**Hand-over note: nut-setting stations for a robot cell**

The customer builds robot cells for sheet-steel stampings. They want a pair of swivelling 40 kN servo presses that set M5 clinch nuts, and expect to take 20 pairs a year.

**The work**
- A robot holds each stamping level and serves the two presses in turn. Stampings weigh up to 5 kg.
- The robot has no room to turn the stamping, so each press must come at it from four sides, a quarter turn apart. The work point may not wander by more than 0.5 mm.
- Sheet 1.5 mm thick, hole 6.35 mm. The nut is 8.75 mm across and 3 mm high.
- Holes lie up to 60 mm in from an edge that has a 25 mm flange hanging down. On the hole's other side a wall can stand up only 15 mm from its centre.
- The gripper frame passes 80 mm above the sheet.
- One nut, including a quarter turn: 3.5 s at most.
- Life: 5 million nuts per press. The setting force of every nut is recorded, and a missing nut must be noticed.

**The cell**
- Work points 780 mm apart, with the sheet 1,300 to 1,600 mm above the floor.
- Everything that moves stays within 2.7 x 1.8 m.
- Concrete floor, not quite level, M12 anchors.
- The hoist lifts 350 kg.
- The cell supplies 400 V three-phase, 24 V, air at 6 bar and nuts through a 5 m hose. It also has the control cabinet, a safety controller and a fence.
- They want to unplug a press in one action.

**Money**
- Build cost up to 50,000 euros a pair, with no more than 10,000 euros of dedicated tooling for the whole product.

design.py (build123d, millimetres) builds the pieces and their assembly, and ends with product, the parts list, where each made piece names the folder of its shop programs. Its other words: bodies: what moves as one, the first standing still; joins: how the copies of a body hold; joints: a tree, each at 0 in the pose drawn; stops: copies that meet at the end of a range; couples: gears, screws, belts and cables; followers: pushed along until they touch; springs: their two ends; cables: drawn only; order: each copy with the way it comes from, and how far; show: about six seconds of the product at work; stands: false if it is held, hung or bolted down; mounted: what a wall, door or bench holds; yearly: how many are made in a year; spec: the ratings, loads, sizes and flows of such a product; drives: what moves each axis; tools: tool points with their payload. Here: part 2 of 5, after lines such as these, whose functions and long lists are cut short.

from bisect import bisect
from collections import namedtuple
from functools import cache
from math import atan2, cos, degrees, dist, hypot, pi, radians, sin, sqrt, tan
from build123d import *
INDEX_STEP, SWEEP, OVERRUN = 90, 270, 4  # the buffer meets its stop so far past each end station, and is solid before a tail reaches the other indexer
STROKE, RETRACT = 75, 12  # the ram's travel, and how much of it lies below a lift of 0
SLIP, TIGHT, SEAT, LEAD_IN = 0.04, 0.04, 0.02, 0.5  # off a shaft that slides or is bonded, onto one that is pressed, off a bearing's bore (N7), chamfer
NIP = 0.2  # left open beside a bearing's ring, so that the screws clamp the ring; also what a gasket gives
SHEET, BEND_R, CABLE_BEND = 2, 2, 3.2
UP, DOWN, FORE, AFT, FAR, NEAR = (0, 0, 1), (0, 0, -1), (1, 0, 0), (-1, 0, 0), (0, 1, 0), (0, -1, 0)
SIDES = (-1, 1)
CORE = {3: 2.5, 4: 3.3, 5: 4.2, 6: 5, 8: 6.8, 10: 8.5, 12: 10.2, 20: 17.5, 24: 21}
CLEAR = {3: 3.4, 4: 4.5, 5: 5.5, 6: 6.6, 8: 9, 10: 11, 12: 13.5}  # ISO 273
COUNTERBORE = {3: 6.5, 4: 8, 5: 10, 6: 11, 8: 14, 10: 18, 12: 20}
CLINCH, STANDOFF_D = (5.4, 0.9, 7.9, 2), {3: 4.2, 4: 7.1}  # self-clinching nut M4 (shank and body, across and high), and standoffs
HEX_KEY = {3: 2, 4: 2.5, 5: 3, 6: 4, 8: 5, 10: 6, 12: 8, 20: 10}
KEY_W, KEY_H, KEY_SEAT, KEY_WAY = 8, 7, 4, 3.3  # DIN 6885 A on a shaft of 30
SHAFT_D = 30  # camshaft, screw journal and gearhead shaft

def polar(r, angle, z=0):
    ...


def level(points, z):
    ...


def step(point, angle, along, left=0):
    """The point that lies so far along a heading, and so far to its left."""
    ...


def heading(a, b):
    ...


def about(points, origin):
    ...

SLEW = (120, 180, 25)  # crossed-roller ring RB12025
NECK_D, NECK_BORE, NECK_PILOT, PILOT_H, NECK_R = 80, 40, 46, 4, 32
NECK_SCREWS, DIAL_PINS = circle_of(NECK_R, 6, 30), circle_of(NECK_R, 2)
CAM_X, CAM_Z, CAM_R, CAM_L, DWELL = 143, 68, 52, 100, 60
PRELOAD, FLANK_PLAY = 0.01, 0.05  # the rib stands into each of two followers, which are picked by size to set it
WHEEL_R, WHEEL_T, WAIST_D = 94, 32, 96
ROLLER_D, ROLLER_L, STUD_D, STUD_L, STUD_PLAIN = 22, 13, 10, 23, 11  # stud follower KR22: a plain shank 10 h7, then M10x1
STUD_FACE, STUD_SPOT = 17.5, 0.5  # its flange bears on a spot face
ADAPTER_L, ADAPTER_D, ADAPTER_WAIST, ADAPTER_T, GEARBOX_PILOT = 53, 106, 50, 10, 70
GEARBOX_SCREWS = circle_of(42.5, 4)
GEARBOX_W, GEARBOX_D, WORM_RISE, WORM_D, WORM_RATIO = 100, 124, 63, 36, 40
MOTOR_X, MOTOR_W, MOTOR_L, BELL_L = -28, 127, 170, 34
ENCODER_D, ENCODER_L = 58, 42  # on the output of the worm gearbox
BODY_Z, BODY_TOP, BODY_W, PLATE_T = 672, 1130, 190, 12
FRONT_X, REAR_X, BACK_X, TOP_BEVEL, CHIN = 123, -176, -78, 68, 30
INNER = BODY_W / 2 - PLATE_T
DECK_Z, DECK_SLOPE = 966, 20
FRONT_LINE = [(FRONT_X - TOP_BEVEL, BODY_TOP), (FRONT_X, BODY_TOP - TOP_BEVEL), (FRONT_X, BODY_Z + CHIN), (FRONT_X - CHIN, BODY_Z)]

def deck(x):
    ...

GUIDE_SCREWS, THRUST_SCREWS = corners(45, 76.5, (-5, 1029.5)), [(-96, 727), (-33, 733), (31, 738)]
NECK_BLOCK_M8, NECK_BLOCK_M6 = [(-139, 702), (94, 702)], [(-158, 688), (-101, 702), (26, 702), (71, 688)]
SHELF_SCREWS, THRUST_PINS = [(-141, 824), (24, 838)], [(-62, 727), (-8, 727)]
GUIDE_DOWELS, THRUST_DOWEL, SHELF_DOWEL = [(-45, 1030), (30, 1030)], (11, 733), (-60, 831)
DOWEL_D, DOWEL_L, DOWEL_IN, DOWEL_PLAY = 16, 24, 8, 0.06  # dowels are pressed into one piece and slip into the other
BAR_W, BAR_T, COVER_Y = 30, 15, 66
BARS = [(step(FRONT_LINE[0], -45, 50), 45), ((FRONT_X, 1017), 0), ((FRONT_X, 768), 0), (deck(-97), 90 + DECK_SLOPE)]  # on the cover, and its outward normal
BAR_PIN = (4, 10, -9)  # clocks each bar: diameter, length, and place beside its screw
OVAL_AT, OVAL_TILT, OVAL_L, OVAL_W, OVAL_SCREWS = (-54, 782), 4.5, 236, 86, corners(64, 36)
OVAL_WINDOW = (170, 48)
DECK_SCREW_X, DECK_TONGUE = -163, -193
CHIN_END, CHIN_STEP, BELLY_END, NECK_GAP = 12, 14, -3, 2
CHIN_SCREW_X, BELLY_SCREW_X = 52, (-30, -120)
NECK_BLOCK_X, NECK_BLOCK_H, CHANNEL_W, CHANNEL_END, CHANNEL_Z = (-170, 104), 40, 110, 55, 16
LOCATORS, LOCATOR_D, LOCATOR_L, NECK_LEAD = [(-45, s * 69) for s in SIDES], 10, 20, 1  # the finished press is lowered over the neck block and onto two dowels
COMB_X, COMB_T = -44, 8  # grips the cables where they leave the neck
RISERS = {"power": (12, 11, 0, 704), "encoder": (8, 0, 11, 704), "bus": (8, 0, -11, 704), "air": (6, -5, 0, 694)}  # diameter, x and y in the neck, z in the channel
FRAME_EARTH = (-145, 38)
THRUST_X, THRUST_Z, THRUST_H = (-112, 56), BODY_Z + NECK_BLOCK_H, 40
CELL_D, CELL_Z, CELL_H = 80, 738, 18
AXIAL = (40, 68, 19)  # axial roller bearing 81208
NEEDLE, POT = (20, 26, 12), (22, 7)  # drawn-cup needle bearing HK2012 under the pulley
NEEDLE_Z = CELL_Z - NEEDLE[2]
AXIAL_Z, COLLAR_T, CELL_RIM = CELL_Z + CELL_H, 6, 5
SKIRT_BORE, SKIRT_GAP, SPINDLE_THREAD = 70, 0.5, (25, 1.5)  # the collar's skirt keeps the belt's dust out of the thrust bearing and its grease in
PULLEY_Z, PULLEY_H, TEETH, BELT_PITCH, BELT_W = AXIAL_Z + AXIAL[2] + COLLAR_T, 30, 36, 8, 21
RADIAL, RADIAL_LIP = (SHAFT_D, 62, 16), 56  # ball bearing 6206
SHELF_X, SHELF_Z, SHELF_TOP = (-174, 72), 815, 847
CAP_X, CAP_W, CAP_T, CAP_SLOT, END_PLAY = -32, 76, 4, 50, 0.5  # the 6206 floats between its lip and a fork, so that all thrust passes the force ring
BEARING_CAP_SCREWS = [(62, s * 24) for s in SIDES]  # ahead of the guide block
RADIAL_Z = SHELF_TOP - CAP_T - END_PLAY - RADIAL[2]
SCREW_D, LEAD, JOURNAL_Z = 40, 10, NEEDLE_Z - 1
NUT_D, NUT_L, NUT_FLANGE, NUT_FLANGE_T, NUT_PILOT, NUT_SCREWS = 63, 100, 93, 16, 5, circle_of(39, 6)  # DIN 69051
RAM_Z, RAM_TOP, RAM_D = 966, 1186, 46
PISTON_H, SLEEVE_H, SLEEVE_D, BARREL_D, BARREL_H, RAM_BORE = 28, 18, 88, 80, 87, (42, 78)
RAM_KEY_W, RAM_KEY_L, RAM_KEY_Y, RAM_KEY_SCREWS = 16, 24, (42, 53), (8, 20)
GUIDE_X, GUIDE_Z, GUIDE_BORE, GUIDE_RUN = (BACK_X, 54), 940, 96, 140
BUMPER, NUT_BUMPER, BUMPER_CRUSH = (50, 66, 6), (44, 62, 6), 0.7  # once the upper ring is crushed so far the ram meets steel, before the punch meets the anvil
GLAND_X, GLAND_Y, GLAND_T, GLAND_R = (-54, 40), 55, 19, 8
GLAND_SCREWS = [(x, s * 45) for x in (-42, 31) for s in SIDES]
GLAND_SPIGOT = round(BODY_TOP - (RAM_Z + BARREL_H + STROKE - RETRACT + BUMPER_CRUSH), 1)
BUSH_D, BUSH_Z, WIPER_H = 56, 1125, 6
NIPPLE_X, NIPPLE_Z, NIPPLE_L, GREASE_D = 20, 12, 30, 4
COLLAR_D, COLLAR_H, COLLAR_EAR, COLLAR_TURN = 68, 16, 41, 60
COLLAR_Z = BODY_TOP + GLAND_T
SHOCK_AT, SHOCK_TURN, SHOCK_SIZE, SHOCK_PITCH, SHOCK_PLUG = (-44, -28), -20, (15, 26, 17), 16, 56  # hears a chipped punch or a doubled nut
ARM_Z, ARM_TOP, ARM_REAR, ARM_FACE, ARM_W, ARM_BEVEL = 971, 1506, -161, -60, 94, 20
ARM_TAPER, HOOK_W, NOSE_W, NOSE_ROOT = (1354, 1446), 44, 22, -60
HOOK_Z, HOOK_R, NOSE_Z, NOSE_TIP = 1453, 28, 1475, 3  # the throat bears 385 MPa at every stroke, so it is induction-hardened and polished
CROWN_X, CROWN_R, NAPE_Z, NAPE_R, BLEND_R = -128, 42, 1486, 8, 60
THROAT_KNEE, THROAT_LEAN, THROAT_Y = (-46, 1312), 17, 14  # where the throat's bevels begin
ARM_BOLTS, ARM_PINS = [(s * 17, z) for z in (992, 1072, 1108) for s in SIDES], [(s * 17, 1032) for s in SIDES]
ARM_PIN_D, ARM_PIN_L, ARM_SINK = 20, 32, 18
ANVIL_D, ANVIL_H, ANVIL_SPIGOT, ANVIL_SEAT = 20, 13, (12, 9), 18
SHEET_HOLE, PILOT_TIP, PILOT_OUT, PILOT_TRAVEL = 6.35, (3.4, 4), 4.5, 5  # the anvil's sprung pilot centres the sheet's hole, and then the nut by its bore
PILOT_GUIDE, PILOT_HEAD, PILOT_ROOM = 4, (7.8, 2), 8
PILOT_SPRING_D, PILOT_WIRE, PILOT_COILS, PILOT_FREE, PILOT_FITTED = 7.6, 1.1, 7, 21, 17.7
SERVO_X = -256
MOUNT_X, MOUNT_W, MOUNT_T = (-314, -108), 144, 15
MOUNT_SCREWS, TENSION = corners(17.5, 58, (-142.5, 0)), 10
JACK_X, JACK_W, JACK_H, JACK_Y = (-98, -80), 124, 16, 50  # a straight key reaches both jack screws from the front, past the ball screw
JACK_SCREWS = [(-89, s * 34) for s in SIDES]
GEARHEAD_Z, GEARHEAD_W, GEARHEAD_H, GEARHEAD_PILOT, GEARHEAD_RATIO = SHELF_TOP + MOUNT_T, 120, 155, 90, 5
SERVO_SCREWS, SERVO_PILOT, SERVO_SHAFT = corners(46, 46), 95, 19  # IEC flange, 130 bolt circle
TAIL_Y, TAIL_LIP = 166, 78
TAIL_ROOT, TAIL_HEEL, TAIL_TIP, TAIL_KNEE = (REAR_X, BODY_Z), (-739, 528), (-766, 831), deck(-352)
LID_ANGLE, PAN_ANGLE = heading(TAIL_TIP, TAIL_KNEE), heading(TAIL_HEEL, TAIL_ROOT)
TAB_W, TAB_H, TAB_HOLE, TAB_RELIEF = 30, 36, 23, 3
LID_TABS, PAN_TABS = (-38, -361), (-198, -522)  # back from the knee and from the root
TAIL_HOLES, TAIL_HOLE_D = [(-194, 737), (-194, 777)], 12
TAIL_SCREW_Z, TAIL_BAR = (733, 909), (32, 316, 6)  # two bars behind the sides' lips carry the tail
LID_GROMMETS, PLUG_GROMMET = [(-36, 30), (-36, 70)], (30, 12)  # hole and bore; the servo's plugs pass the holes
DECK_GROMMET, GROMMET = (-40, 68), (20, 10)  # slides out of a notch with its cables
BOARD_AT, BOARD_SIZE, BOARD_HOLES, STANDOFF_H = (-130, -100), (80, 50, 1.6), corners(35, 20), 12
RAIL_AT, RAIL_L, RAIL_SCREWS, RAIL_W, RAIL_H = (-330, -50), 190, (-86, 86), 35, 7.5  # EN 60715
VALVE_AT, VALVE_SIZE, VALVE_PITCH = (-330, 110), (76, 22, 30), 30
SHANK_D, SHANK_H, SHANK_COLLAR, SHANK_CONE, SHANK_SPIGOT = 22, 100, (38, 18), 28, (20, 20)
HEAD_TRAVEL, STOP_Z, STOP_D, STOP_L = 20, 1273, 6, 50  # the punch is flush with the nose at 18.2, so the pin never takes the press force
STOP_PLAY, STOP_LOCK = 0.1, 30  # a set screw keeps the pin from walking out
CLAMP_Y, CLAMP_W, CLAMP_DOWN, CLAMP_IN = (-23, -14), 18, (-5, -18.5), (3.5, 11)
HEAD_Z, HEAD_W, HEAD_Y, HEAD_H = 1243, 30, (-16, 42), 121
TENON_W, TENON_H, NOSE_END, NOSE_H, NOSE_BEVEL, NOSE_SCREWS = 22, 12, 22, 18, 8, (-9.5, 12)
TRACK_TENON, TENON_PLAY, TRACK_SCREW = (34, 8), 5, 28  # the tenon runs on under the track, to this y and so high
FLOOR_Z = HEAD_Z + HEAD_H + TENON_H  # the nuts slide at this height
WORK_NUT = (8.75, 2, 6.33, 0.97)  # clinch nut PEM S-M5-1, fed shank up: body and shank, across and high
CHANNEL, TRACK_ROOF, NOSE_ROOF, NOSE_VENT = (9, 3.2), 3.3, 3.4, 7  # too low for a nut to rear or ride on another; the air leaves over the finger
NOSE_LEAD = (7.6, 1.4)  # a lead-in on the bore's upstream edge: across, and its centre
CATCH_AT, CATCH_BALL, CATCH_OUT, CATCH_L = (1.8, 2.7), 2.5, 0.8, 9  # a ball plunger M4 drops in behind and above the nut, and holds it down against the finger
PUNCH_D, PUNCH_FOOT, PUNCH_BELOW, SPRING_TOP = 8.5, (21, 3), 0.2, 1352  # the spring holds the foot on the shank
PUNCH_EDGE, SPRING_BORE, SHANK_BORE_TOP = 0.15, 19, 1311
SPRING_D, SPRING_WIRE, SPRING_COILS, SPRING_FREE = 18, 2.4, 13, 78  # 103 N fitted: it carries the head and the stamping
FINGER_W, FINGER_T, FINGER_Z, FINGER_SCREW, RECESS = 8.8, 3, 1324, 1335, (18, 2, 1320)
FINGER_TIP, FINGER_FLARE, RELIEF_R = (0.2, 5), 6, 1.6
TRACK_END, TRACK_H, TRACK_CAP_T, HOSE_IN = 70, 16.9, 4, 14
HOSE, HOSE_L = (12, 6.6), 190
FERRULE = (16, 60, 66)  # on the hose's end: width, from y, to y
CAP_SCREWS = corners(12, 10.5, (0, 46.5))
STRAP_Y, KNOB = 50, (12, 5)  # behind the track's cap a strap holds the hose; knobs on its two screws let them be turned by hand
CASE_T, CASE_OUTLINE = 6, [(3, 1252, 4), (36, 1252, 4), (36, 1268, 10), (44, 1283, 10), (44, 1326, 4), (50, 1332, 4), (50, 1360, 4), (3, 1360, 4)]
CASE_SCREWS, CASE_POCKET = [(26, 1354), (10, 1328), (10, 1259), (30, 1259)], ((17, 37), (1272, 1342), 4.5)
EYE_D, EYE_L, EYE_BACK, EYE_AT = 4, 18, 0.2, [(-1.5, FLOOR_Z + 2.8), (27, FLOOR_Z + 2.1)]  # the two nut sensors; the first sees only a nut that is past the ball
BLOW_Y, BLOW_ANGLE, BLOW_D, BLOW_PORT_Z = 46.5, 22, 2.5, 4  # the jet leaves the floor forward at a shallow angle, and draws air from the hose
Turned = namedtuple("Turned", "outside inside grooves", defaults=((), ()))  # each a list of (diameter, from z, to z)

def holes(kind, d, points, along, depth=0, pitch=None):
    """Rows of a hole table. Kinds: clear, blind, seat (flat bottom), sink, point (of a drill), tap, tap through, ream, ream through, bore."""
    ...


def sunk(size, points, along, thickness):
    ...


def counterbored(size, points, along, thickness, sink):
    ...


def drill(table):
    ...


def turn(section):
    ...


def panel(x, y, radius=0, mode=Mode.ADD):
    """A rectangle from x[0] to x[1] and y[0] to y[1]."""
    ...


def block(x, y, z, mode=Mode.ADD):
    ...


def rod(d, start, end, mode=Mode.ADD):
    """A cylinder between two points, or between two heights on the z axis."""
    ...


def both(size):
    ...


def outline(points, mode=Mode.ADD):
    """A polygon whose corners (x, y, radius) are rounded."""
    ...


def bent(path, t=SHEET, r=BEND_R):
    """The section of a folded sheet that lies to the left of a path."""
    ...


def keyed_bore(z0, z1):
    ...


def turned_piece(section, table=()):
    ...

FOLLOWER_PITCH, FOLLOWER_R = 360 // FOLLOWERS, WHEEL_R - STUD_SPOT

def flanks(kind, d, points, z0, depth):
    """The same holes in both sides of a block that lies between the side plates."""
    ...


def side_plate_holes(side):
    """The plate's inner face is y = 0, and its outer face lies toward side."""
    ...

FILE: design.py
@cache
def make_near_side_plate():
    with BuildPart() as plate:
        with BuildSketch(Plane.XZ):
            edge = [TAIL_ROOT, deck(REAR_X), (*deck(BACK_X), 2), (BACK_X, BODY_TOP), FRONT_LINE[0], *[(*p, 3) for p in FRONT_LINE[1:]]]
            outline(about(edge, (0, BODY_Z)))
            with Locations((OVAL_AT[0], OVAL_AT[1] - BODY_Z)):
                SlotOverall(*OVAL_WINDOW, rotation=OVAL_TILT, mode=Mode.SUBTRACT)
        extrude(amount=PLATE_T)
        drill(side_plate_holes(-1))
    return plate.part


def make_far_side_plate():
    with BuildPart() as plate:
        mirror(make_near_side_plate(), Plane.XZ)
    return plate.part


CHIN_SCREWS, BELLY_SCREWS = [(CHIN_SCREW_X, s * COVER_Y) for s in SIDES], [(x, s * COVER_Y) for x in BELLY_SCREW_X for s in SIDES]
NECK_BLOCK_HOLES = [*holes("bore", NECK_PILOT, [(0, 0, 0)], UP, PILOT_H + 0.5), *holes("clear", NECK_BORE, [(0, 0, 0)], UP, CHANNEL_Z),
                    *holes("clear", CLEAR[8], level(NECK_SCREWS, 0), UP, CHANNEL_Z), *holes("ream through", 8, level(DIAL_PINS[:1], 0), UP, CHANNEL_Z),
                    *holes("tap", 5, level(CHIN_SCREWS + BELLY_SCREWS, 0), UP, 10), *holes("tap", 6, level([FRAME_EARTH], CHANNEL_Z), DOWN, 10.5),
                    *holes("ream", LOCATOR_D, level(LOCATORS, NECK_BLOCK_H), DOWN, LOCATOR_L - DOWEL_IN),
                    *flanks("tap", 8, NECK_BLOCK_M8, BODY_Z, 16), *flanks("tap", 6, NECK_BLOCK_M6, BODY_Z, 10)]


def make_neck_block():
    with BuildPart() as part:
        block(NECK_BLOCK_X, both(2 * INNER - SLIP), (0, NECK_BLOCK_H))
        with BuildSketch(Plane.XY.offset(CHANNEL_Z)):
            panel((NECK_BLOCK_X[0] - CHANNEL_W, CHANNEL_END), both(CHANNEL_W), 12)
        extrude(amount=NECK_BLOCK_H, mode=Mode.SUBTRACT)
        chamfer(part.faces().sort_by(Axis.Z)[-1].edges(), NECK_LEAD)
        block((FRONT_X - CHIN - 2, FRONT_X), both(BODY_W), (0, CHIN_STEP), Mode.SUBTRACT)
        drill(NECK_BLOCK_HOLES)
    return part.part


def make_cable_comb():
    """Its origin is on the floor of the channel. Each slot is a millimetre narrower than its cable."""
    floor = BODY_Z + CHANNEL_Z
    with BuildPart() as comb:
        with BuildSketch():
            panel(both(CHANNEL_W), (0, THRUST_Z - floor + 0.5))
            for d, _, y, z in RISERS.values():
                with Locations((y, z - floor + CHANNEL_Z)):
                    SlotCenterToCenter(2 * CHANNEL_Z, d - 1, rotation=90, mode=Mode.SUBTRACT)
            panel(both(2 * RISERS["encoder"][2]), (RISERS["encoder"][3] - floor, NECK_BLOCK_H), mode=Mode.SUBTRACT)
        extrude(amount=COMB_T)
    return comb.part


THRUST_NIPPLE = (THRUST_X[1], 0, NEEDLE_Z - POT[1] / 2 - THRUST_Z)
THRUST_HOLES = [*holes("bore", CELL_D, [(0, 0, THRUST_H)], DOWN, THRUST_Z + THRUST_H - CELL_Z), *holes("bore", NEEDLE[1] - SEAT, [(0, 0, CELL_Z - THRUST_Z)], DOWN, NEEDLE[2]),
                *holes("seat", POT[0], [(0, 0, NEEDLE_Z - THRUST_Z)], DOWN, POT[1]),
                *holes("tap", 6, [THRUST_NIPPLE], AFT, 7), *holes("clear", CORE[6], [THRUST_NIPPLE], AFT, THRUST_X[1] - POT[0] / 2 + 1),
                *holes("bore", LOCATOR_D + DOWEL_PLAY, level(LOCATORS, 0), UP, DOWEL_IN + 0.5), *flanks("tap", 8, THRUST_SCREWS, THRUST_Z, 16),
                *flanks("ream", 8, THRUST_PINS, THRUST_Z, 12), *flanks("ream", DOWEL_D, [THRUST_DOWEL], THRUST_Z, DOWEL_L - DOWEL_IN)]


def make_thrust_block():
    with BuildPart() as part:
        block(THRUST_X, both(2 * INNER), (0, THRUST_H))
        drill(THRUST_HOLES)
    return part.part


SHELF_H, LIP_H = SHELF_TOP - SHELF_Z, RADIAL_Z - END_PLAY - SHELF_Z
SHELF_HOLES = [*holes("bore", RADIAL[1], [(0, 0, SHELF_H - CAP_T)], DOWN, RADIAL[2] + 2 * END_PLAY), *holes("clear", RADIAL_LIP, [(0, 0, LIP_H)], DOWN, LIP_H),
               *holes("tap", 5, level(BEARING_CAP_SCREWS, SHELF_H - CAP_T), DOWN, 9),
               *holes("tap", 10, level(MOUNT_SCREWS, SHELF_H), DOWN, 21), *holes("tap", 6, level(JACK_SCREWS, SHELF_H), DOWN, 16),
               *flanks("tap", 6, SHELF_SCREWS, SHELF_Z, 15), *flanks("ream", DOWEL_D, [SHELF_DOWEL], SHELF_Z, DOWEL_L - DOWEL_IN)]


def make_bearing_plate():
    with BuildPart() as part:
        block(SHELF_X, both(2 * INNER), (0, SHELF_H))
        with BuildSketch(Plane.XY.offset(SHELF_H)):
            panel((CAP_X - 12, 2 * SHELF_X[1]), both(CAP_W + 0.6), 12)
        extrude(amount=-CAP_T, mode=Mode.SUBTRACT)
        drill(SHELF_HOLES)
    return part.part


BEARING_CAP_HOLES = sunk(5, level(BEARING_CAP_SCREWS, CAP_T), DOWN, CAP_T)


def make_bearing_cap():
    """A fork that slides in from the front; without it the spindle is drawn out upward, and frees pulley and belt."""
    with BuildPart() as cap:
        with BuildSketch():
            panel((CAP_X, SHELF_X[1]), both(CAP_W), 3)
            SlotCenterPoint((CAP_X, 0), (0, 0), CAP_SLOT, mode=Mode.SUBTRACT)
        extrude(amount=CAP_T)
        drill(BEARING_CAP_HOLES)
    return cap.part


GUIDE_H = BODY_TOP - GUIDE_Z
GUIDE_NIPPLE = (GUIDE_X[1], 0, RAM_Z - RETRACT + PISTON_H + SLEEVE_H / 2 - GUIDE_Z)  # with the ram down it faces the guide ring's groove, which opens into both keyways
GUIDE_HOLES = [*holes("bore", GUIDE_BORE, [(0, 0, GUIDE_H)], DOWN, GUIDE_H - GUIDE_RUN), *holes("bore", GUIDE_BORE, [(0, 0, 0)], UP, GUIDE_RUN),
               *holes("tap", 6, level(GLAND_SCREWS, GUIDE_H), DOWN, 15), *flanks("tap", 8, GUIDE_SCREWS, GUIDE_Z, 16),
               *flanks("ream", DOWEL_D, GUIDE_DOWELS, GUIDE_Z, DOWEL_L - DOWEL_IN), *holes("tap through", 6, [GUIDE_NIPPLE], AFT, GUIDE_X[1] - GUIDE_BORE / 2 + 0.5),
               *holes("tap", 12, [(BACK_X, y, z - GUIDE_Z) for y, z in ARM_BOLTS], FORE, 18),
               *holes("ream", ARM_PIN_D, [(BACK_X, y, z - GUIDE_Z) for y, z in ARM_PINS], FORE, ARM_PIN_L / 2)]


def make_guide_block():
    with BuildPart() as part:
        block(GUIDE_X, both(2 * INNER), (0, GUIDE_H))
        block(both(RAM_KEY_W), both(2 * RAM_KEY_Y[1]), (0, GUIDE_H), Mode.SUBTRACT)
        drill(GUIDE_HOLES)
    return part.part


SHOCK_SCREWS = [step(SHOCK_AT, SHOCK_TURN, 0, s * SHOCK_PITCH / 2) for s in SIDES]
GLAND_SINK = 7
GLAND_HOLES = [*holes("bore", BUSH_D, [(0, 0, GLAND_T)], DOWN, COLLAR_Z - BUSH_Z), *holes("clear", BUMPER[0], [(0, 0, GLAND_T)], DOWN, GLAND_T + GLAND_SPIGOT),
               *holes("seat", BUMPER[1] + 2, [(0, 0, -GLAND_SPIGOT)], UP, BUMPER[2] - BUMPER_CRUSH),
               *counterbored(6, level(GLAND_SCREWS, GLAND_T), DOWN, GLAND_T, GLAND_SINK), *holes("tap", 3, level(SHOCK_SCREWS, GLAND_T), DOWN, 9),
               *holes("tap", 6, [(NIPPLE_X, GLAND_Y, NIPPLE_Z)], NEAR, 6), *holes("clear", GREASE_D, [(NIPPLE_X, GLAND_Y, NIPPLE_Z)], NEAR, 38)]


def make_guide_flange():
    with BuildPart() as flange:
        with BuildSketch():
            panel(GLAND_X, both(2 * GLAND_Y), GLAND_R)
        extrude(amount=GLAND_T)
        rod(GUIDE_BORE - SLIP, -GLAND_SPIGOT, 0)
        drill(GLAND_HOLES)
    return flange.part


BUSH_L, GREASE_Z = COLLAR_Z + COLLAR_H - WIPER_H - 1 - BUSH_Z, BODY_TOP + NIPPLE_Z - BUSH_Z
RAM_BUSH = Turned([(BUSH_D - SLIP, 0, BUSH_L)], [(RAM_D, 0, BUSH_L)], [(BUSH_D - 3, GREASE_Z - 2, GREASE_Z + 2)])
BUSH_HOLES = holes("clear", GREASE_D, [(0, BUSH_D / 2, GREASE_Z)], NEAR, (BUSH_D - RAM_D) / 2 + 1)


def make_ram_bush():
    return turned_piece(RAM_BUSH, BUSH_HOLES)


COLLAR_SET = -COLLAR_TURN - 15  # where the set screw enters, from the ear
COLLAR_HOLES = [*holes("bore", BUSH_D, [(0, 0, COLLAR_H)], DOWN, COLLAR_H),
                *holes("tap through", 6, [polar(COLLAR_D / 2, COLLAR_SET, 5)], polar(-1, COLLAR_SET), 7)]


def make_wiper_collar():
    with BuildPart() as collar:
        with BuildSketch() as plan:
            Circle(COLLAR_D / 2)
            panel((0, COLLAR_EAR), both(16))
            fillet([v for v in plan.vertices() if v.Y and v.X < COLLAR_EAR - 1], 4.5)
        extrude(amount=COLLAR_H)
        drill(COLLAR_HOLES)
    return collar.part


ARM_HOLES = [*counterbored(12, [(ARM_REAR, y, z - ARM_Z) for y, z in ARM_BOLTS], FORE, BACK_X - ARM_REAR, ARM_SINK),
             *holes("ream", ARM_PIN_D, [(BACK_X, y, z - ARM_Z) for y, z in ARM_PINS], AFT, ARM_PIN_L / 2 + 1),
             *holes("ream", ANVIL_SPIGOT[0], [(0, 0, HOOK_Z - ARM_Z)], UP, ANVIL_SPIGOT[1] + 0.5),
             *holes("point", ANVIL_SPIGOT[0] - 0.2, [(0, 0, HOOK_Z - ARM_Z + ANVIL_SPIGOT[1] + 0.5)], UP),
             *holes("seat", COUNTERBORE[5], [(0, 0, NOSE_Z + 2 - ARM_Z)], DOWN, NOSE_Z + 2 - HOOK_Z - ANVIL_SEAT),
             *holes("tap through", 5, [(0, 0, HOOK_Z + ANVIL_SEAT - ARM_Z)], DOWN, ANVIL_SEAT - ANVIL_SPIGOT[1]),
             *holes("tap through", 4, [(0, NOSE_W / 2 + 0.5, HOOK_Z + ANVIL_SPIGOT[1] / 2 - ARM_Z)], NEAR, NOSE_W / 2 - 4)]

def throat(depth):
    """The gap under the hook, in x and z, set back by depth."""
    lean, (x, z) = tan(radians(THROAT_LEAN)), (THROAT_KNEE[0] - depth, THROAT_KNEE[1] - depth * tan(radians(THROAT_LEAN / 2)))
    top = HOOK_Z + depth
    outline(about([(x, ARM_Z - 1), (x, z), (x - (top - z) * lean, top, HOOK_R + depth), (NOSE_W, top), (NOSE_W, ARM_Z - 1)], (0, ARM_Z)))


@cache
def arm_body():
    half, slope, tip = ARM_W / 2, (ARM_TOP - NOSE_Z) / CROWN_X, NOSE_W / 2 - NOSE_TIP
    with BuildPart() as arm:
        with BuildSketch(Plane.XZ):
            edge = [(ARM_REAR, ARM_Z, 6), (BACK_X, ARM_Z), (BACK_X, BODY_TOP + 5, 11), (ARM_FACE, BODY_TOP + 23), (ARM_FACE, HOOK_Z - 3 * HOOK_R), (NOSE_W / 2, HOOK_Z - 3 * HOOK_R),
                    (NOSE_W / 2, NOSE_Z + slope * tip - NOSE_TIP), (tip, NOSE_Z + slope * tip), (CROWN_X, ARM_TOP, CROWN_R), (ARM_REAR, NAPE_Z, NAPE_R)]
            outline(about(edge, (0, ARM_Z)))
            with BuildSketch(mode=Mode.PRIVATE) as gap:
                throat(0)
            add(gap.sketch_local, mode=Mode.SUBTRACT)
        extrude(amount=half, both=True)
        with BuildSketch(Plane.YZ):
            flank = [(half, ARM_Z), (half, ARM_TAPER[0]), (HOOK_W / 2, ARM_TAPER[1], BLEND_R), (HOOK_W / 2, ARM_TOP)]
            outline(about([*flank, *[(-y, *rest) for y, *rest in flank[::-1]]], (0, ARM_Z)))
        extrude(amount=-ARM_REAR, both=True, mode=Mode.INTERSECT)
        with BuildSketch():
            plan = [(ARM_REAR, half - ARM_BEVEL), (ARM_REAR + ARM_BEVEL, half), (NOSE_W, half)]
            outline([*plan, *[(x, -y) for x, y in plan[::-1]]])
        extrude(amount=ARM_TOP - ARM_Z, mode=Mode.INTERSECT)
        with BuildSketch(Plane.XY.offset(ARM_TAPER[1] - ARM_Z)):
            panel((NOSE_ROOT, NOSE_W), both(ARM_W))
            outline([(NOSE_ROOT, HOOK_W / 2), (0, NOSE_W / 2), (0, -NOSE_W / 2), (NOSE_ROOT, -HOOK_W / 2)], Mode.SUBTRACT)
            Circle(NOSE_W / 2, mode=Mode.SUBTRACT)
        extrude(amount=ARM_TOP, mode=Mode.SUBTRACT)
        for s in SIDES:
            for depth in (0, half + 1 - THROAT_Y):
                with BuildSketch(Plane.XZ.offset(s * (THROAT_Y + depth))):
                    throat(depth)
            loft(ruled=True, mode=Mode.SUBTRACT)
    return arm.part


def make_arm():
    with BuildPart() as arm:
        add(arm_body())
        drill(ARM_HOLES)
    return arm.part


ANVIL = Turned([(ANVIL_D, -ANVIL_H, 0), (ANVIL_SPIGOT[0] - SLIP, 0, ANVIL_SPIGOT[1])])
ANVIL_HOLES = [*holes("clear", SHEET_HOLE, [(0, 0, ANVIL_SPIGOT[1])], DOWN, ANVIL_SPIGOT[1] + ANVIL_H),
               *holes("seat", PILOT_ROOM, [(0, 0, ANVIL_SPIGOT[1])], DOWN, ANVIL_SPIGOT[1] + ANVIL_H - PILOT_GUIDE)]


def make_anvil():
    """Its face is flat right up to the edge of the sheet's hole, and backs the metal that flows into the nut's undercut."""
    return turned_piece(ANVIL, ANVIL_HOLES)


PILOT = Turned([((PILOT_TIP[0], SHEET_HOLE - SLIP), -PILOT_OUT, PILOT_TIP[1] - PILOT_OUT), (SHEET_HOLE - SLIP, PILOT_TIP[1] - PILOT_OUT, PILOT_GUIDE),
                (PILOT_HEAD[0], PILOT_GUIDE, PILOT_GUIDE + PILOT_HEAD[1])])
ANVIL_Z = HOOK_Z - ANVIL_H
PILOT_SPRING_Z = ANVIL_Z + PILOT_GUIDE + PILOT_HEAD[1]


def make_pilot():
    """Its origin is in the anvil's face."""
    return turned_piece(PILOT)


def make_pilot_spring():
    return ring_of(PILOT_SPRING_D - 2 * PILOT_WIRE, PILOT_SPRING_D, PILOT_FITTED)


BAR_HOLES = [*flanks("tap", 6, [(0, 0)], 0, 10), *flanks("ream", BAR_PIN[0], [(BAR_PIN[2], 0)], 0, BAR_PIN[1] / 2 + 1),
             *holes("tap", 6, [(BAR_W / 2, s * COVER_Y, 0) for s in SIDES], AFT, 9.5)]


def make_cover_bar():
    with BuildPart() as bar:
        Box(BAR_W, 2 * INNER, BAR_T)
        drill(BAR_HOLES)
    return bar.part


# ================================================================ ram and its drive
RAM_H = RAM_TOP - RAM_Z
RAM = Turned([(GUIDE_BORE - 2, 0, PISTON_H), (SLEEVE_D - SLIP, PISTON_H, PISTON_H + SLEEVE_H), (BARREL_D, PISTON_H + SLEEVE_H, BARREL_H), (RAM_D - SLIP, BARREL_H, RAM_H)],
             [(NUT_D, 0, NUT_PILOT + 0.5), (RAM_BORE[0], NUT_PILOT + 0.5, RAM_BORE[1]), (0, RAM_BORE[1], RAM_H - SHANK_SPIGOT[1] - 1), (SHANK_SPIGOT[0], RAM_H - SHANK_SPIGOT[1] - 1, RAM_H)])
RAM_HOLES = [*holes("tap", 8, level(NUT_SCREWS, 0), UP, 16), *holes("tap", 4, [(*CLAMP_DOWN, RAM_H)], DOWN, 9),
             *[hole for s in SIDES for hole in holes("tap", 4, [(0, s * RAM_KEY_Y[0], z) for z in RAM_KEY_SCREWS], (0, -s, 0), 7)]]


def make_ram():
    with BuildPart() as ram:
        turn(RAM)
        for s in SIDES:
            with BuildSketch(Plane.XZ.offset(s * RAM_KEY_Y[0])):
                panel(both(RAM_KEY_W), (-PISTON_H, PISTON_H - 1), 4.5)
            extrude(amount=s * RAM_KEY_W, mode=Mode.SUBTRACT)
        drill(RAM_HOLES)
    return ram.part


GUIDE_RING = Turned([(GUIDE_BORE - 0.06, 0, SLEEVE_H)], [(SLEEVE_D, 0, SLEEVE_H)], [(GUIDE_BORE - 2.5, (SLEEVE_H - GREASE_D) / 2, (SLEEVE_H + GREASE_D) / 2)])


def make_guide_ring():
    return turned_piece(GUIDE_RING)


RAM_KEY_T, RAM_KEY_SINK = RAM_KEY_Y[1] - RAM_KEY_Y[0] - 0.3, 4.5
RAM_KEY_MID = sum(RAM_KEY_SCREWS) / 2
RAM_KEY_HOLES = counterbored(4, [(0, z - RAM_KEY_MID, RAM_KEY_T) for z in RAM_KEY_SCREWS], DOWN, RAM_KEY_T, RAM_KEY_SINK)


def make_ram_key():
    with BuildPart() as key:
        with BuildSketch():
            RectangleRounded(RAM_KEY_W - SLIP, RAM_KEY_L, 4.5)
        extrude(amount=RAM_KEY_T)
        drill(RAM_KEY_HOLES)
    return key.part


def make_bumper():
    return ring_of(*BUMPER)


def make_nut_bumper():
    return ring_of(*NUT_BUMPER)


SKIRT_Z = AXIAL_Z + CELL_RIM + SKIRT_GAP
COLLAR_TOP = PULLEY_Z - SKIRT_Z
THRUST_COLLAR = Turned([(CELL_D, 0, COLLAR_TOP)])
THRUST_COLLAR_HOLES = [*holes("tap through", SPINDLE_THREAD[0], [(0, 0, 0)], UP, COLLAR_TOP, SPINDLE_THREAD[1]),
                       *[hole for a in range(0, 360, 90) for hole in holes("blind", 6, [polar(CELL_D / 2, a, COLLAR_TOP - 5)], polar(-1, a), 2.5)]]  # for a pin spanner DIN 1810 B


def make_thrust_collar():
    """It is also the nut that clamps pulley, spacer and ball bearing on the spindle."""
    with BuildPart() as collar:
        turn(THRUST_COLLAR)
        add(ring_of(AXIAL[0] - SLIP, SKIRT_BORE, COLLAR_TOP - COLLAR_T), mode=Mode.SUBTRACT)
        drill(THRUST_COLLAR_HOLES)
    return collar.part


SPACER_H = RADIAL_Z - PULLEY_Z - PULLEY_H
PULLEY_SPACER = Turned([(SCREW_D, 0, SPACER_H)], [(SHAFT_D + 0.1, 0, SPACER_H)])


def make_pulley_spacer():
    return turned_piece(PULLEY_SPACER)


WASHER_T = 6
END_WASHER = Turned([(45, 0, WASHER_T)], [(CLEAR[10], 0, WASHER_T)])


def make_end_washer():
    return turned_piece(END_WASHER)


MOUNT_HOLES = holes("bore", GEARHEAD_PILOT, [(0, 0, MOUNT_T)], DOWN, MOUNT_T) + holes("clear", CLEAR[8], level(SERVO_SCREWS, MOUNT_T), DOWN, MOUNT_T)


def make_motor_plate():
    with BuildPart() as plate:
        with BuildSketch():
            panel([x - SERVO_X for x in MOUNT_X], both(MOUNT_W), 6)
            with Locations(*about(MOUNT_SCREWS, (SERVO_X, 0))):
                SlotCenterToCenter(TENSION, CLEAR[10], mode=Mode.SUBTRACT)
        extrude(amount=MOUNT_T)
        drill(MOUNT_HOLES)
    return plate.part


JACK_MID, JACK_T = sum(JACK_X) / 2, JACK_X[1] - JACK_X[0]
JACK_HOLES = [*holes("clear", CLEAR[6], level(about(JACK_SCREWS, (JACK_MID, 0)), JACK_H), DOWN, JACK_H),
              *holes("tap through", 8, [(JACK_T / 2, s * JACK_Y, JACK_H / 2) for s in SIDES], AFT, JACK_T)]


def make_jack_block():
    with BuildPart() as part:
        block(both(JACK_T), both(JACK_W), (0, JACK_H))
        drill(JACK_HOLES)
    return part.part


# ================================================================ covers and tail
FRONT_SCREWS = [((x, s * COVER_Y, z), (-cos(radians(normal)), 0, -sin(radians(normal)))) for at, normal in BARS[:3] for x, z in [step(at, normal, SHEET)] for s in SIDES]


def make_front_cover():
    with BuildPart() as cover:
        with BuildSketch(Plane.XZ):
            bent(about([*FRONT_LINE, (CHIN_END, BODY_Z)], (0, BODY_Z)))
        extrude(amount=BODY_W / 2, both=True)
        rod(NECK_D + 2 * NECK_GAP, -SHEET, 0, Mode.SUBTRACT)
        drill([hole for (x, y, z), along in FRONT_SCREWS for hole in holes("clear", CLEAR[6], [(x, y, z - BODY_Z)], along, SHEET)])
        drill(holes("clear", CLEAR[5], level(CHIN_SCREWS, 0), DOWN, SHEET))
    return cover.part


def make_belly_cover():
    with BuildPart() as cover:
        with BuildSketch():
            panel((REAR_X, BELLY_END), both(BODY_W), 2)
            Circle(NECK_D / 2 + NECK_GAP, mode=Mode.SUBTRACT)
        extrude(amount=-SHEET)
        drill(holes("clear", CLEAR[5], level(BELLY_SCREWS, 0), DOWN, SHEET))
    return cover.part


def down_deck(x):
    """How far a place lies along the deck from the bar under it."""
    return (x - BARS[3][0][0]) / cos(radians(DECK_SLOPE))


DECK_M6, DECK_M5 = [(0, s * COVER_Y) for s in SIDES], [(down_deck(DECK_SCREW_X), s * (INNER + PLATE_T / 2)) for s in SIDES]


def make_deck_cover():
    with BuildPart() as cover:
        with BuildSketch():
            panel((down_deck(REAR_X + 0.5), down_deck(BACK_X - 2)), both(BODY_W), 2)
            panel((down_deck(DECK_TONGUE), 0), both(GEARHEAD_W), 2)
            panel([DECK_GROMMET[0] + x for x in both(GROMMET[0] - 4)], (DECK_GROMMET[1], BODY_W), mode=Mode.SUBTRACT)
        extrude(amount=SHEET)
        drill(holes("clear", CLEAR[6], level(DECK_M6, 0), UP, SHEET) + holes("clear", CLEAR[5], level(DECK_M5, 0), UP, SHEET))
        drill(holes("clear", GROMMET[0], [(*DECK_GROMMET, 0)], UP, SHEET))
    return cover.part


def make_oval_cover():
    with BuildPart() as cover:
        with BuildSketch():
            SlotOverall(OVAL_L, OVAL_W)
        extrude(amount=SHEET)
        drill(holes("clear", CLEAR[5], level(OVAL_SCREWS, 0), UP, SHEET))
    return cover.part


LID_POINTS = [step(TAIL_KNEE, LID_ANGLE, s, -TAB_HOLE) for s in LID_TABS]
PAN_POINTS = [step(TAIL_ROOT, PAN_ANGLE, s, TAB_HOLE) for s in PAN_TABS]
TAIL_FOLD = REAR_X - SHEET - BEND_R


@cache
def make_near_tail_side():
    """Its origin is on the centre plane, at the lower rear corner of the side plates."""
    fold, top = TAIL_FOLD - REAR_X, deck(TAIL_FOLD)[1] - BODY_Z
    with BuildPart() as side:
        with BuildSketch():
            bent([(-SHEET, -TAIL_LIP), (-SHEET, SHEET - TAIL_Y), (fold - 2, SHEET - TAIL_Y)])
        extrude(amount=top - 1)
        with BuildSketch(Plane.XZ.offset(TAIL_Y - SHEET)):
            outline(about([(TAIL_FOLD - 2, BODY_Z), step(TAIL_ROOT, PAN_ANGLE, -12), (*TAIL_HEEL, 3), TAIL_TIP, TAIL_KNEE, deck(TAIL_FOLD - 4), (TAIL_FOLD - 2, BODY_Z + top - 1)], TAIL_ROOT))
        extrude(amount=SHEET)
        drill(holes("clear", CLEAR[4], [(x, -TAIL_Y, z) for x, z in about(LID_POINTS + PAN_POINTS, TAIL_ROOT)], FAR, SHEET))
        drill(holes("clear", TAIL_HOLE_D, [(x, -TAIL_Y, z) for x, z in about(TAIL_HOLES, TAIL_ROOT)], FAR, SHEET))
        drill(holes("clear", CLEAR[5], [(0, -INNER - PLATE_T / 2, z - BODY_Z) for z in TAIL_SCREW_Z], AFT, SHEET))
    return side.part


def make_far_tail_side():
    with BuildPart() as side:
        mirror(make_near_tail_side(), Plane.XZ)
    return side.part


def make_tail_bar():
    with BuildPart() as bar:
        with BuildSketch():
            RectangleRounded(*TAIL_BAR[:2], 3)
        extrude(amount=TAIL_BAR[2])
        drill(holes("clear", CLEAR[5], [(0, s * (INNER + PLATE_T / 2), 0) for s in SIDES], UP, TAIL_BAR[2]))
    return bar.part


def tab_holes(stations, inward):
    return [hole for s in SIDES for hole in holes("clear", CLINCH[0], [(x, s * (TAIL_Y - SHEET), inward * TAB_HOLE) for x in stations], (0, -s, 0), SHEET)]


def fold_tabs(stations, inward):
    """Tabs from both long edges of a sheet whose inner face is z = 0, to lie inside the tail's sides."""
    inner = TAIL_Y - 2 * SHEET
    root = inner - BEND_R - SHEET
    for x in stations:
        for s in SIDES:
            block((x - TAB_W / 2 - TAB_RELIEF, x + TAB_W / 2 + TAB_RELIEF), (s * root, s * TAIL_Y), (0, -inward * SHEET), Mode.SUBTRACT)
            with BuildSketch(Plane.YZ.offset(x)) as section:
                bent([(s * inner, inward * TAB_H), (s * inner, 0), (s * root, 0)][::s * inward])
            extrude(section.sketch, TAB_W / 2, both=True)


LID_HOLES = tab_holes(LID_TABS, -1)
NOTCH_END = SERVO_X - GEARHEAD_W / 2 - 3


def make_tail_lid():
    """Its origin is at the knee, with x along the long rear slope."""
    rise, run = DECK_SLOPE - LID_ANGLE, dist(TAIL_KNEE, deck(REAR_X))
    with BuildPart() as lid:
        with BuildSketch(Plane.XZ):
            bent([(-dist(TAIL_TIP, TAIL_KNEE) - SHEET, 0), (0, 0), step((0, 0), rise, run)])
        extrude(amount=TAIL_Y, both=True)
        with BuildSketch(Plane.XY.rotated((0, -rise, 0))):
            panel((dist(TAIL_KNEE, deck(NOTCH_END)), 2 * run), both(GEARHEAD_W + 4), 4)
        extrude(amount=2 * SHEET, both=True, mode=Mode.SUBTRACT)
        fold_tabs(LID_TABS, -1)
        drill(LID_HOLES + holes("clear", PLUG_GROMMET[0], level(LID_GROMMETS, 0), UP, SHEET))
    return lid.part


STANDOFFS = [(BOARD_AT[0] + x, BOARD_AT[1] + y) for x, y in BOARD_HOLES]
RAIL_POINTS, VALVE_POINTS = [(RAIL_AT[0], RAIL_AT[1] + y) for y in RAIL_SCREWS], [(VALVE_AT[0] + s * VALVE_PITCH / 2, VALVE_AT[1]) for s in SIDES]
PAN_HOLES = [*tab_holes(PAN_TABS, 1), *holes("clear", STANDOFF_D[4], level(RAIL_POINTS + VALVE_POINTS, 0), DOWN, SHEET), *holes("clear", STANDOFF_D[3], level(STANDOFFS, 0), DOWN, SHEET)]


def make_tail_pan():
    """Its origin is at the root, with x along the floor."""
    heel = (-dist(TAIL_HEEL, TAIL_ROOT), 0)
    with BuildPart() as pan:
        with BuildSketch(Plane.XZ):
            bent([(-1, 0), heel, step(heel, heading(TAIL_HEEL, TAIL_TIP) - PAN_ANGLE, dist(TAIL_HEEL, TAIL_TIP) - 0.5)])
        extrude(amount=TAIL_Y, both=True)
        fold_tabs(PAN_TABS, 1)
        drill(PAN_HOLES)
    return pan.part


def make_amplifier_board():
    with BuildPart() as board:
        with BuildSketch():
            Rectangle(*BOARD_SIZE[:2])
            with Locations(*BOARD_HOLES):
                Circle(1.6, mode=Mode.SUBTRACT)
        extrude(amount=BOARD_SIZE[2])
    return board.part


# ================================================================ feed head
SHANK = Turned([(SHANK_SPIGOT[0] - SLIP, -SHANK_SPIGOT[1], 0), (SHANK_COLLAR[0], 0, SHANK_COLLAR[1]), ((SHANK_COLLAR[0], SHANK_D - SLIP), SHANK_COLLAR[1], SHANK_CONE), (SHANK_D - SLIP, SHANK_CONE, SHANK_H)])
SHANK_HOLES = holes("tap", 4, [(CLAMP_IN[0], CLAMP_Y[1], CLAMP_IN[1])], FAR, 10)


def make_shank():
    with BuildPart() as shank:
        turn(SHANK)
        block(both(SHANK_COLLAR[0]), (-SHANK_COLLAR[0], CLAMP_Y[1]), (0, SHANK_CONE), Mode.SUBTRACT)
        with BuildSketch(Plane.XZ), Locations((0, STOP_Z - RAM_TOP - HEAD_TRAVEL / 2)):
            SlotOverall(HEAD_TRAVEL + STOP_D, STOP_D + STOP_PLAY, rotation=90)
        extrude(amount=SHANK_D, both=True, mode=Mode.SUBTRACT)
        drill(SHANK_HOLES)
    return shank.part


CLAMP_SINK = 3
KEY_BLOCK_HOLES = [*holes("clear", CLEAR[4], [(*CLAMP_DOWN, SHANK_COLLAR[1])], DOWN, SHANK_COLLAR[1]),
                   *counterbored(4, [(CLAMP_IN[0], CLAMP_Y[0], CLAMP_IN[1])], FAR, CLAMP_Y[1] - CLAMP_Y[0], CLAMP_SINK)]


def make_key_block():
    with BuildPart() as part:
        block(both(CLAMP_W), CLAMP_Y, (0, SHANK_COLLAR[1]))
        drill(KEY_BLOCK_HOLES)
    return part.part


PUNCH_H = FLOOR_Z - PUNCH_BELOW - RAM_TOP - SHANK_H
PUNCH = Turned([(PUNCH_FOOT[0], 0, PUNCH_FOOT[1]), (PUNCH_D - SLIP, PUNCH_FOOT[1], PUNCH_H - PUNCH_EDGE),
                ((PUNCH_D - SLIP, PUNCH_D - SLIP - 2 * PUNCH_EDGE), PUNCH_H - PUNCH_EDGE, PUNCH_H)])


def make_punch():
    return turned_piece(PUNCH)


SPRING_Z = RAM_TOP + SHANK_H + PUNCH_FOOT[1]
SPRING_L = SPRING_TOP - SPRING_Z


def make_head_spring():
    with BuildPart() as spring:
        rod(SPRING_D, 0, SPRING_L)
        rod(SPRING_D - 2 * SPRING_WIRE, 0, SPRING_L, Mode.SUBTRACT)
    return spring.part


HEAD_HOLES = [*holes("bore", SHANK_D, [(0, 0, 0)], UP, SHANK_BORE_TOP - HEAD_Z), *holes("seat", SPRING_BORE, [(0, 0, SHANK_BORE_TOP - HEAD_Z)], UP, SPRING_TOP - SHANK_BORE_TOP),
              *holes("ream through", PUNCH_D, [(0, 0, HEAD_H + TENON_H)], DOWN, FLOOR_Z - SPRING_TOP),
              *holes("ream through", STOP_D, [(0, HEAD_Y[1], STOP_Z - HEAD_Z)], NEAR, HEAD_Y[1] - SHANK_D / 2 + 1),
              *holes("tap through", 4, [(-HEAD_W / 2, STOP_LOCK, STOP_Z - HEAD_Z)], FORE, HEAD_W / 2 - 2),
              *holes("tap through", 4, [(TENON_W / 2, y, HEAD_H + TENON_H / 2) for y in NOSE_SCREWS], AFT, TENON_W),
              *holes("tap", 4, [(HEAD_W / 2, y, z - HEAD_Z) for y, z in CASE_SCREWS], AFT, 5.2),
              *holes("tap through", 4, [(TENON_W / 2, TRACK_SCREW, HEAD_H + TRACK_TENON[1] / 2)], AFT, TENON_W),
              *holes("tap through", 3, [(0, HEAD_Y[0] + RECESS[1], FINGER_SCREW - HEAD_Z)], FAR, 5)]


def make_head_body():
    with BuildPart() as body:
        block(both(HEAD_W), HEAD_Y, (0, HEAD_H))
        block(both(TENON_W - SLIP), (HEAD_Y[0], NOSE_END), (HEAD_H, HEAD_H + TENON_H))
        block(both(TENON_W - SLIP), (NOSE_END, TRACK_TENON[0]), (HEAD_H, HEAD_H + TRACK_TENON[1]))
        with BuildSketch(Plane.XZ.offset(-HEAD_Y[0])):
            panel(both(RECESS[0]), (RECESS[2] - HEAD_Z, 2 * HEAD_H), 4.5)
        extrude(amount=-RECESS[1], mode=Mode.SUBTRACT)
        drill(HEAD_HOLES)
    return body.part


NOSE_HOLES = [*holes("ream through", CHANNEL[0], [(0, 0, NOSE_H)], DOWN, NOSE_H), *holes("sink", NOSE_LEAD[0], [(0, NOSE_LEAD[1], NOSE_ROOF)], UP),
              *holes("clear", CLEAR[4], [(-HEAD_W / 2, y, -TENON_H / 2) for y in NOSE_SCREWS], FORE, HEAD_W),
              *holes("tap through", EYE_D, [(-HEAD_W / 2, EYE_AT[0][0], EYE_AT[0][1] - FLOOR_Z)], FORE, HEAD_W / 2 - 2, 0.5),
              *holes("tap through", 4, [(HEAD_W / 2, *CATCH_AT)], AFT, HEAD_W / 2 - 2)]


def make_nose():
    with BuildPart() as nose:
        with BuildSketch(Plane.YZ):
            outline([(HEAD_Y[0], -TENON_H + 0.5), (NOSE_END, -TENON_H + 0.5), (NOSE_END, NOSE_H), (HEAD_Y[0] + NOSE_BEVEL - 2, NOSE_H), (HEAD_Y[0], 0)])
        extrude(amount=HEAD_W / 2, both=True)
        block(both(TENON_W), HEAD_Y, (-TENON_H, 0), Mode.SUBTRACT)
        block(both(CHANNEL[0]), HEAD_Y, (0, NOSE_ROOF), Mode.SUBTRACT)
        block(both(CHANNEL[0]), (HEAD_Y[0], 0), (0, NOSE_VENT), Mode.SUBTRACT)
        drill(NOSE_HOLES)
    return nose.part


FINGER_HOLES = holes("clear", CLEAR[3], [(0, -FINGER_T, 0)], FAR, FINGER_T)


def make_stop_finger():
    """Its origin is on the floor of the recess, at the screw."""
    reach, foot = -WORK_NUT[0] / 2 - HEAD_Y[0] - RECESS[1], FINGER_Z - FINGER_SCREW
    under, over = (FLOOR_Z - FINGER_SCREW + z for z in FINGER_TIP)
    with BuildPart() as finger:
        with BuildSketch(Plane.YZ):
            outline([(-FINGER_T - FINGER_FLARE, foot), (0, foot), (0, under), (reach, under), (reach, over), (-1, over), (-FINGER_T, under + 1),
                     (-FINGER_T, foot + FINGER_FLARE + 1, 2), (-FINGER_T - FINGER_FLARE, foot + 1)])
            with Locations((RELIEF_R - 1, under - RELIEF_R)):
                Circle(RELIEF_R, mode=Mode.SUBTRACT)
        extrude(amount=FINGER_W / 2, both=True)
        drill(FINGER_HOLES)
    return finger.part


HOSE_FLOOR, HOSE_START = TENON_H - (HOSE[1] - CHANNEL[1]) / 2, TRACK_END - HOSE_IN + 2
JET, JET_L = (0, -cos(radians(BLOW_ANGLE)), sin(radians(BLOW_ANGLE))), (TENON_H - BLOW_PORT_Z) / sin(radians(BLOW_ANGLE))
BLOW_PORT = (0, BLOW_Y - JET_L * JET[1], BLOW_PORT_Z)
TRACK_HOLES = [*holes("clear", CLEAR[4], [(-HEAD_W / 2, TRACK_SCREW, TRACK_TENON[1] / 2)], FORE, HEAD_W), *holes("tap", 3, level(CAP_SCREWS, TRACK_H), DOWN, 6),
               *holes("tap through", EYE_D, [(-HEAD_W / 2, EYE_AT[1][0], EYE_AT[1][1] - HEAD_Z - HEAD_H)], FORE, (HEAD_W - CHANNEL[0]) / 2, 0.5),
               *holes("tap", 5, [BLOW_PORT], JET, 5), *holes("clear", BLOW_D, [BLOW_PORT], JET, JET_L + BLOW_D / 2 / tan(radians(BLOW_ANGLE)))]


def make_nut_track():
    """Its rear end is undercut, square to the jet, as a seat for the air fitting."""
    lean = tan(radians(BLOW_ANGLE))
    heel = BLOW_PORT[1] - BLOW_PORT_Z * lean
    with BuildPart() as track:
        with BuildSketch(Plane.YZ):
            outline([(NOSE_END, 0), (heel, 0), (TRACK_END, (TRACK_END - heel) / lean), (TRACK_END, TRACK_H), (NOSE_END, TRACK_H)])
        extrude(amount=HEAD_W / 2, both=True)
        block(both(CHANNEL[0]), (NOSE_END, TRACK_END), (TENON_H, TRACK_H), Mode.SUBTRACT)
        with BuildSketch(Plane.XY.offset(HOSE_FLOOR)):
            panel(both(HOSE[0]), (TRACK_END - HOSE_IN, TRACK_END + HOSE_IN), 2)
            panel(both(FERRULE[0] + 0.2), (FERRULE[1] - 0.1, FERRULE[2] + 0.1), 1.6)
        extrude(amount=TRACK_H, mode=Mode.SUBTRACT)
        with BuildSketch():
            panel(both(TENON_W), (0, TRACK_TENON[0] + TENON_PLAY), 4.5)
        extrude(amount=TRACK_TENON[1] + NIP, mode=Mode.SUBTRACT)
        drill(TRACK_HOLES)
    return track.part


TONGUE_H = TRACK_H - TENON_H - TRACK_ROOF
TRACK_CAP_HOLES, HOSE_STRAP_HOLES = (holes("clear", CLEAR[3], level(CAP_SCREWS[k::2], 0), UP, TRACK_CAP_T) for k in (0, 1))


def make_track_cap():
    """Its tongue is the channel's roof, and runs on under the strap to the hose."""
    with BuildPart() as cap:
        block(both(HEAD_W), (NOSE_END, STRAP_Y - NIP), (0, TRACK_CAP_T))
        block(both(CHANNEL[0] - 0.1), (NOSE_END, HOSE_START - 0.1), (-TONGUE_H, 0))
        drill(TRACK_CAP_HOLES)
    return cap.part


def make_hose_strap():
    """Without it the hose lifts out of the track."""
    with BuildPart() as strap:
        block(both(HEAD_W), (STRAP_Y, TRACK_END), (0, TRACK_CAP_T))
        drill(HOSE_STRAP_HOLES)
    return strap.part


CASE_ORIGIN = CASE_SCREWS[2]


def case_holes(thickness):
    return holes("clear", CLEAR[4], level(about(CASE_SCREWS, CASE_ORIGIN), thickness), DOWN, thickness)


def case_plate(thickness):
    with BuildPart() as plate:
        with BuildSketch():
            outline(about(CASE_OUTLINE, CASE_ORIGIN))
        extrude(amount=thickness)
        drill(case_holes(thickness))
    return plate.part


POCKET_X, POCKET_Y = [y - CASE_ORIGIN[0] for y in CASE_POCKET[0]], [z - CASE_ORIGIN[1] for z in CASE_POCKET[1]]
CASE_WAYS = (10, POCKET_Y[1] - 20)  # the cable leaves downward, and the nut sensors' leads enter from the side


def make_sensor_case():
    with BuildPart() as case:
        add(case_plate(CASE_T))
        with BuildSketch(Plane.XY.offset(CASE_T)):
            panel(POCKET_X, POCKET_Y, 3)
            panel((CASE_WAYS[0] - 3, CASE_WAYS[0] + 3), (-20, POCKET_Y[0] + 5))
            panel((POCKET_X[1] - 5, 60), (CASE_WAYS[1] - 16, CASE_WAYS[1] - 6))
        extrude(amount=-CASE_POCKET[2], mode=Mode.SUBTRACT)
    return case.part


def make_case_cover():
    return case_plate(SHEET)


# ================================================================ bought units, to catalogue sizes
def ring_of(bore, outside, width, z=0):
    with BuildPart() as ring:
        rod(outside, z, z + width)
        rod(bore, z, z + width, Mode.SUBTRACT)
    return ring.part


def race(bore, outside, width, z=0):
    return turned_piece(Turned([(outside, z, z + width)], [(bore, z, z + width)]))


def make_inner_ring(size):
    return race(size[0], size[0] + 0.36 * (size[1] - size[0]), size[2])

def make_outer_ring(size):
    """With its rollers or balls, which run on the inner ring."""
    with BuildPart() as ring:
        add(race(size[0] + 0.68 * (size[1] - size[0]), size[1], size[2]))
        add(ring_of(size[0] + 0.36 * (size[1] - size[0]) + 0.04, size[1] - 1, size[2] / 2, size[2] / 4))
    return ring.part


def make_slewing_ring():
    """The outer ring, with the groove and the two holes that take grease to its rollers."""
    with BuildPart() as ring:
        add(make_outer_ring(SLEW))
        add(ring_of(SLEW[1] - 3, SLEW[1], GREASE_D, (SLEW[2] - GREASE_D) / 2), mode=Mode.SUBTRACT)
        rod(2, (-SLEW[1], 0, SLEW[2] / 2), (SLEW[1], 0, SLEW[2] / 2), Mode.SUBTRACT)
    return ring.part


def make_lip_seal(bore, outside, width):
    with BuildPart() as seal:
        with BuildSketch(Plane.XZ):
            outline([(outside / 2, 0), (outside / 2, width), (bore / 2 + 1, width), (bore / 2, 1), (bore / 2 + 1, 0), (bore / 2 + 2, width - 2), (outside / 2 - 1.5, width - 2), (outside / 2 - 1.5, 0)])
        revolve(axis=Axis.Z)
    return seal.part


def make_o_ring(bore, cord):
    with BuildPart() as ring:
        Torus((bore + cord) / 2, cord / 2)
    return ring.part


def make_key(length):
    with BuildPart() as key:
        with BuildSketch(Plane.YZ.offset(SHAFT_D / 2 - KEY_SEAT)):
            SlotOverall(length, KEY_W, rotation=90)
        extrude(amount=KEY_H)
    return key.part


def make_follower():
    with BuildPart() as follower:
        rod(STUD_D, -STUD_L, 0)
        rod(STUD_FACE, 0, 1)
        rod(ROLLER_D, 1, ROLLER_L)
        hexagon(HEX_KEY[8], ROLLER_L, -4, Mode.SUBTRACT)
    return follower.part


def cam_law(spin):
    """The turret's angle when the camshaft has turned so far from the middle of its dwell: a modified sine."""
    steps, rest = divmod(spin - DWELL / 2, 360)
    time = min(rest / (360 - DWELL), 1)
    t = min(time, 1 - time)
    rise = (pi * t - sin(4 * pi * t) / 4 if t < 1 / 8 else 2 + pi * t - 9 / 4 * sin(pi * (1 + 4 * t) / 3)) / (4 + pi)
    return INDEX_STEP * (steps + (rise if time < 1 / 2 else 1 - rise))


def make_index_cam():
    """A globoidal cam: each of its two grooves is the path of a follower as cam and turret turn together. In the dwell the rib between them locks the turret."""
    radii = (WHEEL_R - 7, WHEEL_R + 4, WHEEL_R + ROLLER_L + 2)
    with BuildPart(mode=Mode.PRIVATE) as groove:
        for spin in range(-135, 226, 5):
            angle, rate = radians(cam_law(spin) - FOLLOWER_PITCH / 2), cam_law(spin + 0.5) - cam_law(spin - 0.5)
            c, s = cos(angle), sin(angle)
            leads = [atan2(r * rate, CAM_X - r * c) for r in radii]
            path = Plane(origin=(-CAM_X, 0, 0), x_dir=(c, 0, s), z_dir=(-s * sin(leads[1]), cos(leads[1]), c * sin(leads[1])))
            with BuildSketch(Plane(Rot(0, 0, -spin) * path.location)):
                with BuildLine():
                    rib, far = (Spline(*[(r, reach / cos(lead - leads[1])) for r, lead in zip(radii, leads)]) for reach in (PRELOAD - ROLLER_D / 2, ROLLER_D / 2 + FLANK_PLAY))
                    Line(rib @ 0, far @ 0)
                    Line(rib @ 1, far @ 1)
                make_face()
        loft()
    with BuildPart() as cam:
        with BuildSketch(Plane.XZ):
            panel((0, CAM_R), both(CAM_L))
            with Locations((CAM_X, 0)):
                Circle(WHEEL_R + 1.5, mode=Mode.SUBTRACT)
        revolve(axis=Axis.Z)
        for flip in (0, 180):
            add(groove.part, rotation=(flip, 0, 0), mode=Mode.SUBTRACT)
        keyed_bore(*both(CAM_L))
    return cam.part


WORM_X = CAM_X - MOTOR_X  # from the motor's face to the camshaft
GEARBOX_HOLES = [hole for x, z in GEARBOX_SCREWS for hole in holes("tap", 8, [(WORM_X + x, -GEARBOX_W / 2, z - WORM_RISE)], FAR, 12)]


def make_worm_case():
    """The gearmotor's pieces have their origin in the middle of the motor's face, with x along the worm."""
    def along(d, x0, x1, mode=Mode.ADD):
        rod(d, (x0, 0, 0), (x1, 0, 0), mode)

    def across(d, y0, y1, mode=Mode.ADD):
        rod(d, (WORM_X, y0, -WORM_RISE), (WORM_X, y1, -WORM_RISE), mode)

    with BuildPart() as case:
        with BuildSketch():
            outline([(0, 0), (0, 60), (50, 60, 5), (68, 36), (244, 36, 5), (244, 14), (262, 14), (270, 35), (276, 35), (276, 0)])
        revolve(axis=Axis.X)
        across(GEARBOX_D, *both(GEARBOX_W))
        across(GEARBOX_D - 14, *both(44), Mode.SUBTRACT)
        across(45, *both(GEARBOX_W), Mode.SUBTRACT)
        across(GEARBOX_PILOT, -GEARBOX_W / 2, 4 - GEARBOX_W / 2, Mode.SUBTRACT)
        along(WORM_D + 14, 10, WORM_X + 50, Mode.SUBTRACT)
        along(20, 0, WORM_X + 70, Mode.SUBTRACT)
        drill(GEARBOX_HOLES)
    return case.part


def make_worm_wheel():
    with BuildPart() as wheel:
        rod(45 - SLIP, *both(GEARBOX_W - 10))
        rod(55, *both(43.9))
        rod(2 * WORM_RISE - WORM_D - 1, *both(28))
        keyed_bore(*both(GEARBOX_W))
    return wheel.part


def make_cam_encoder():
    with BuildPart() as encoder:
        rod(ENCODER_D + 12, 0, 4)
        rod(ENCODER_D, 4, ENCODER_L)
        rod(14, (0, 0, ENCODER_L / 2), (0, ENCODER_D / 2 + 12, ENCODER_L / 2))
    return encoder.part
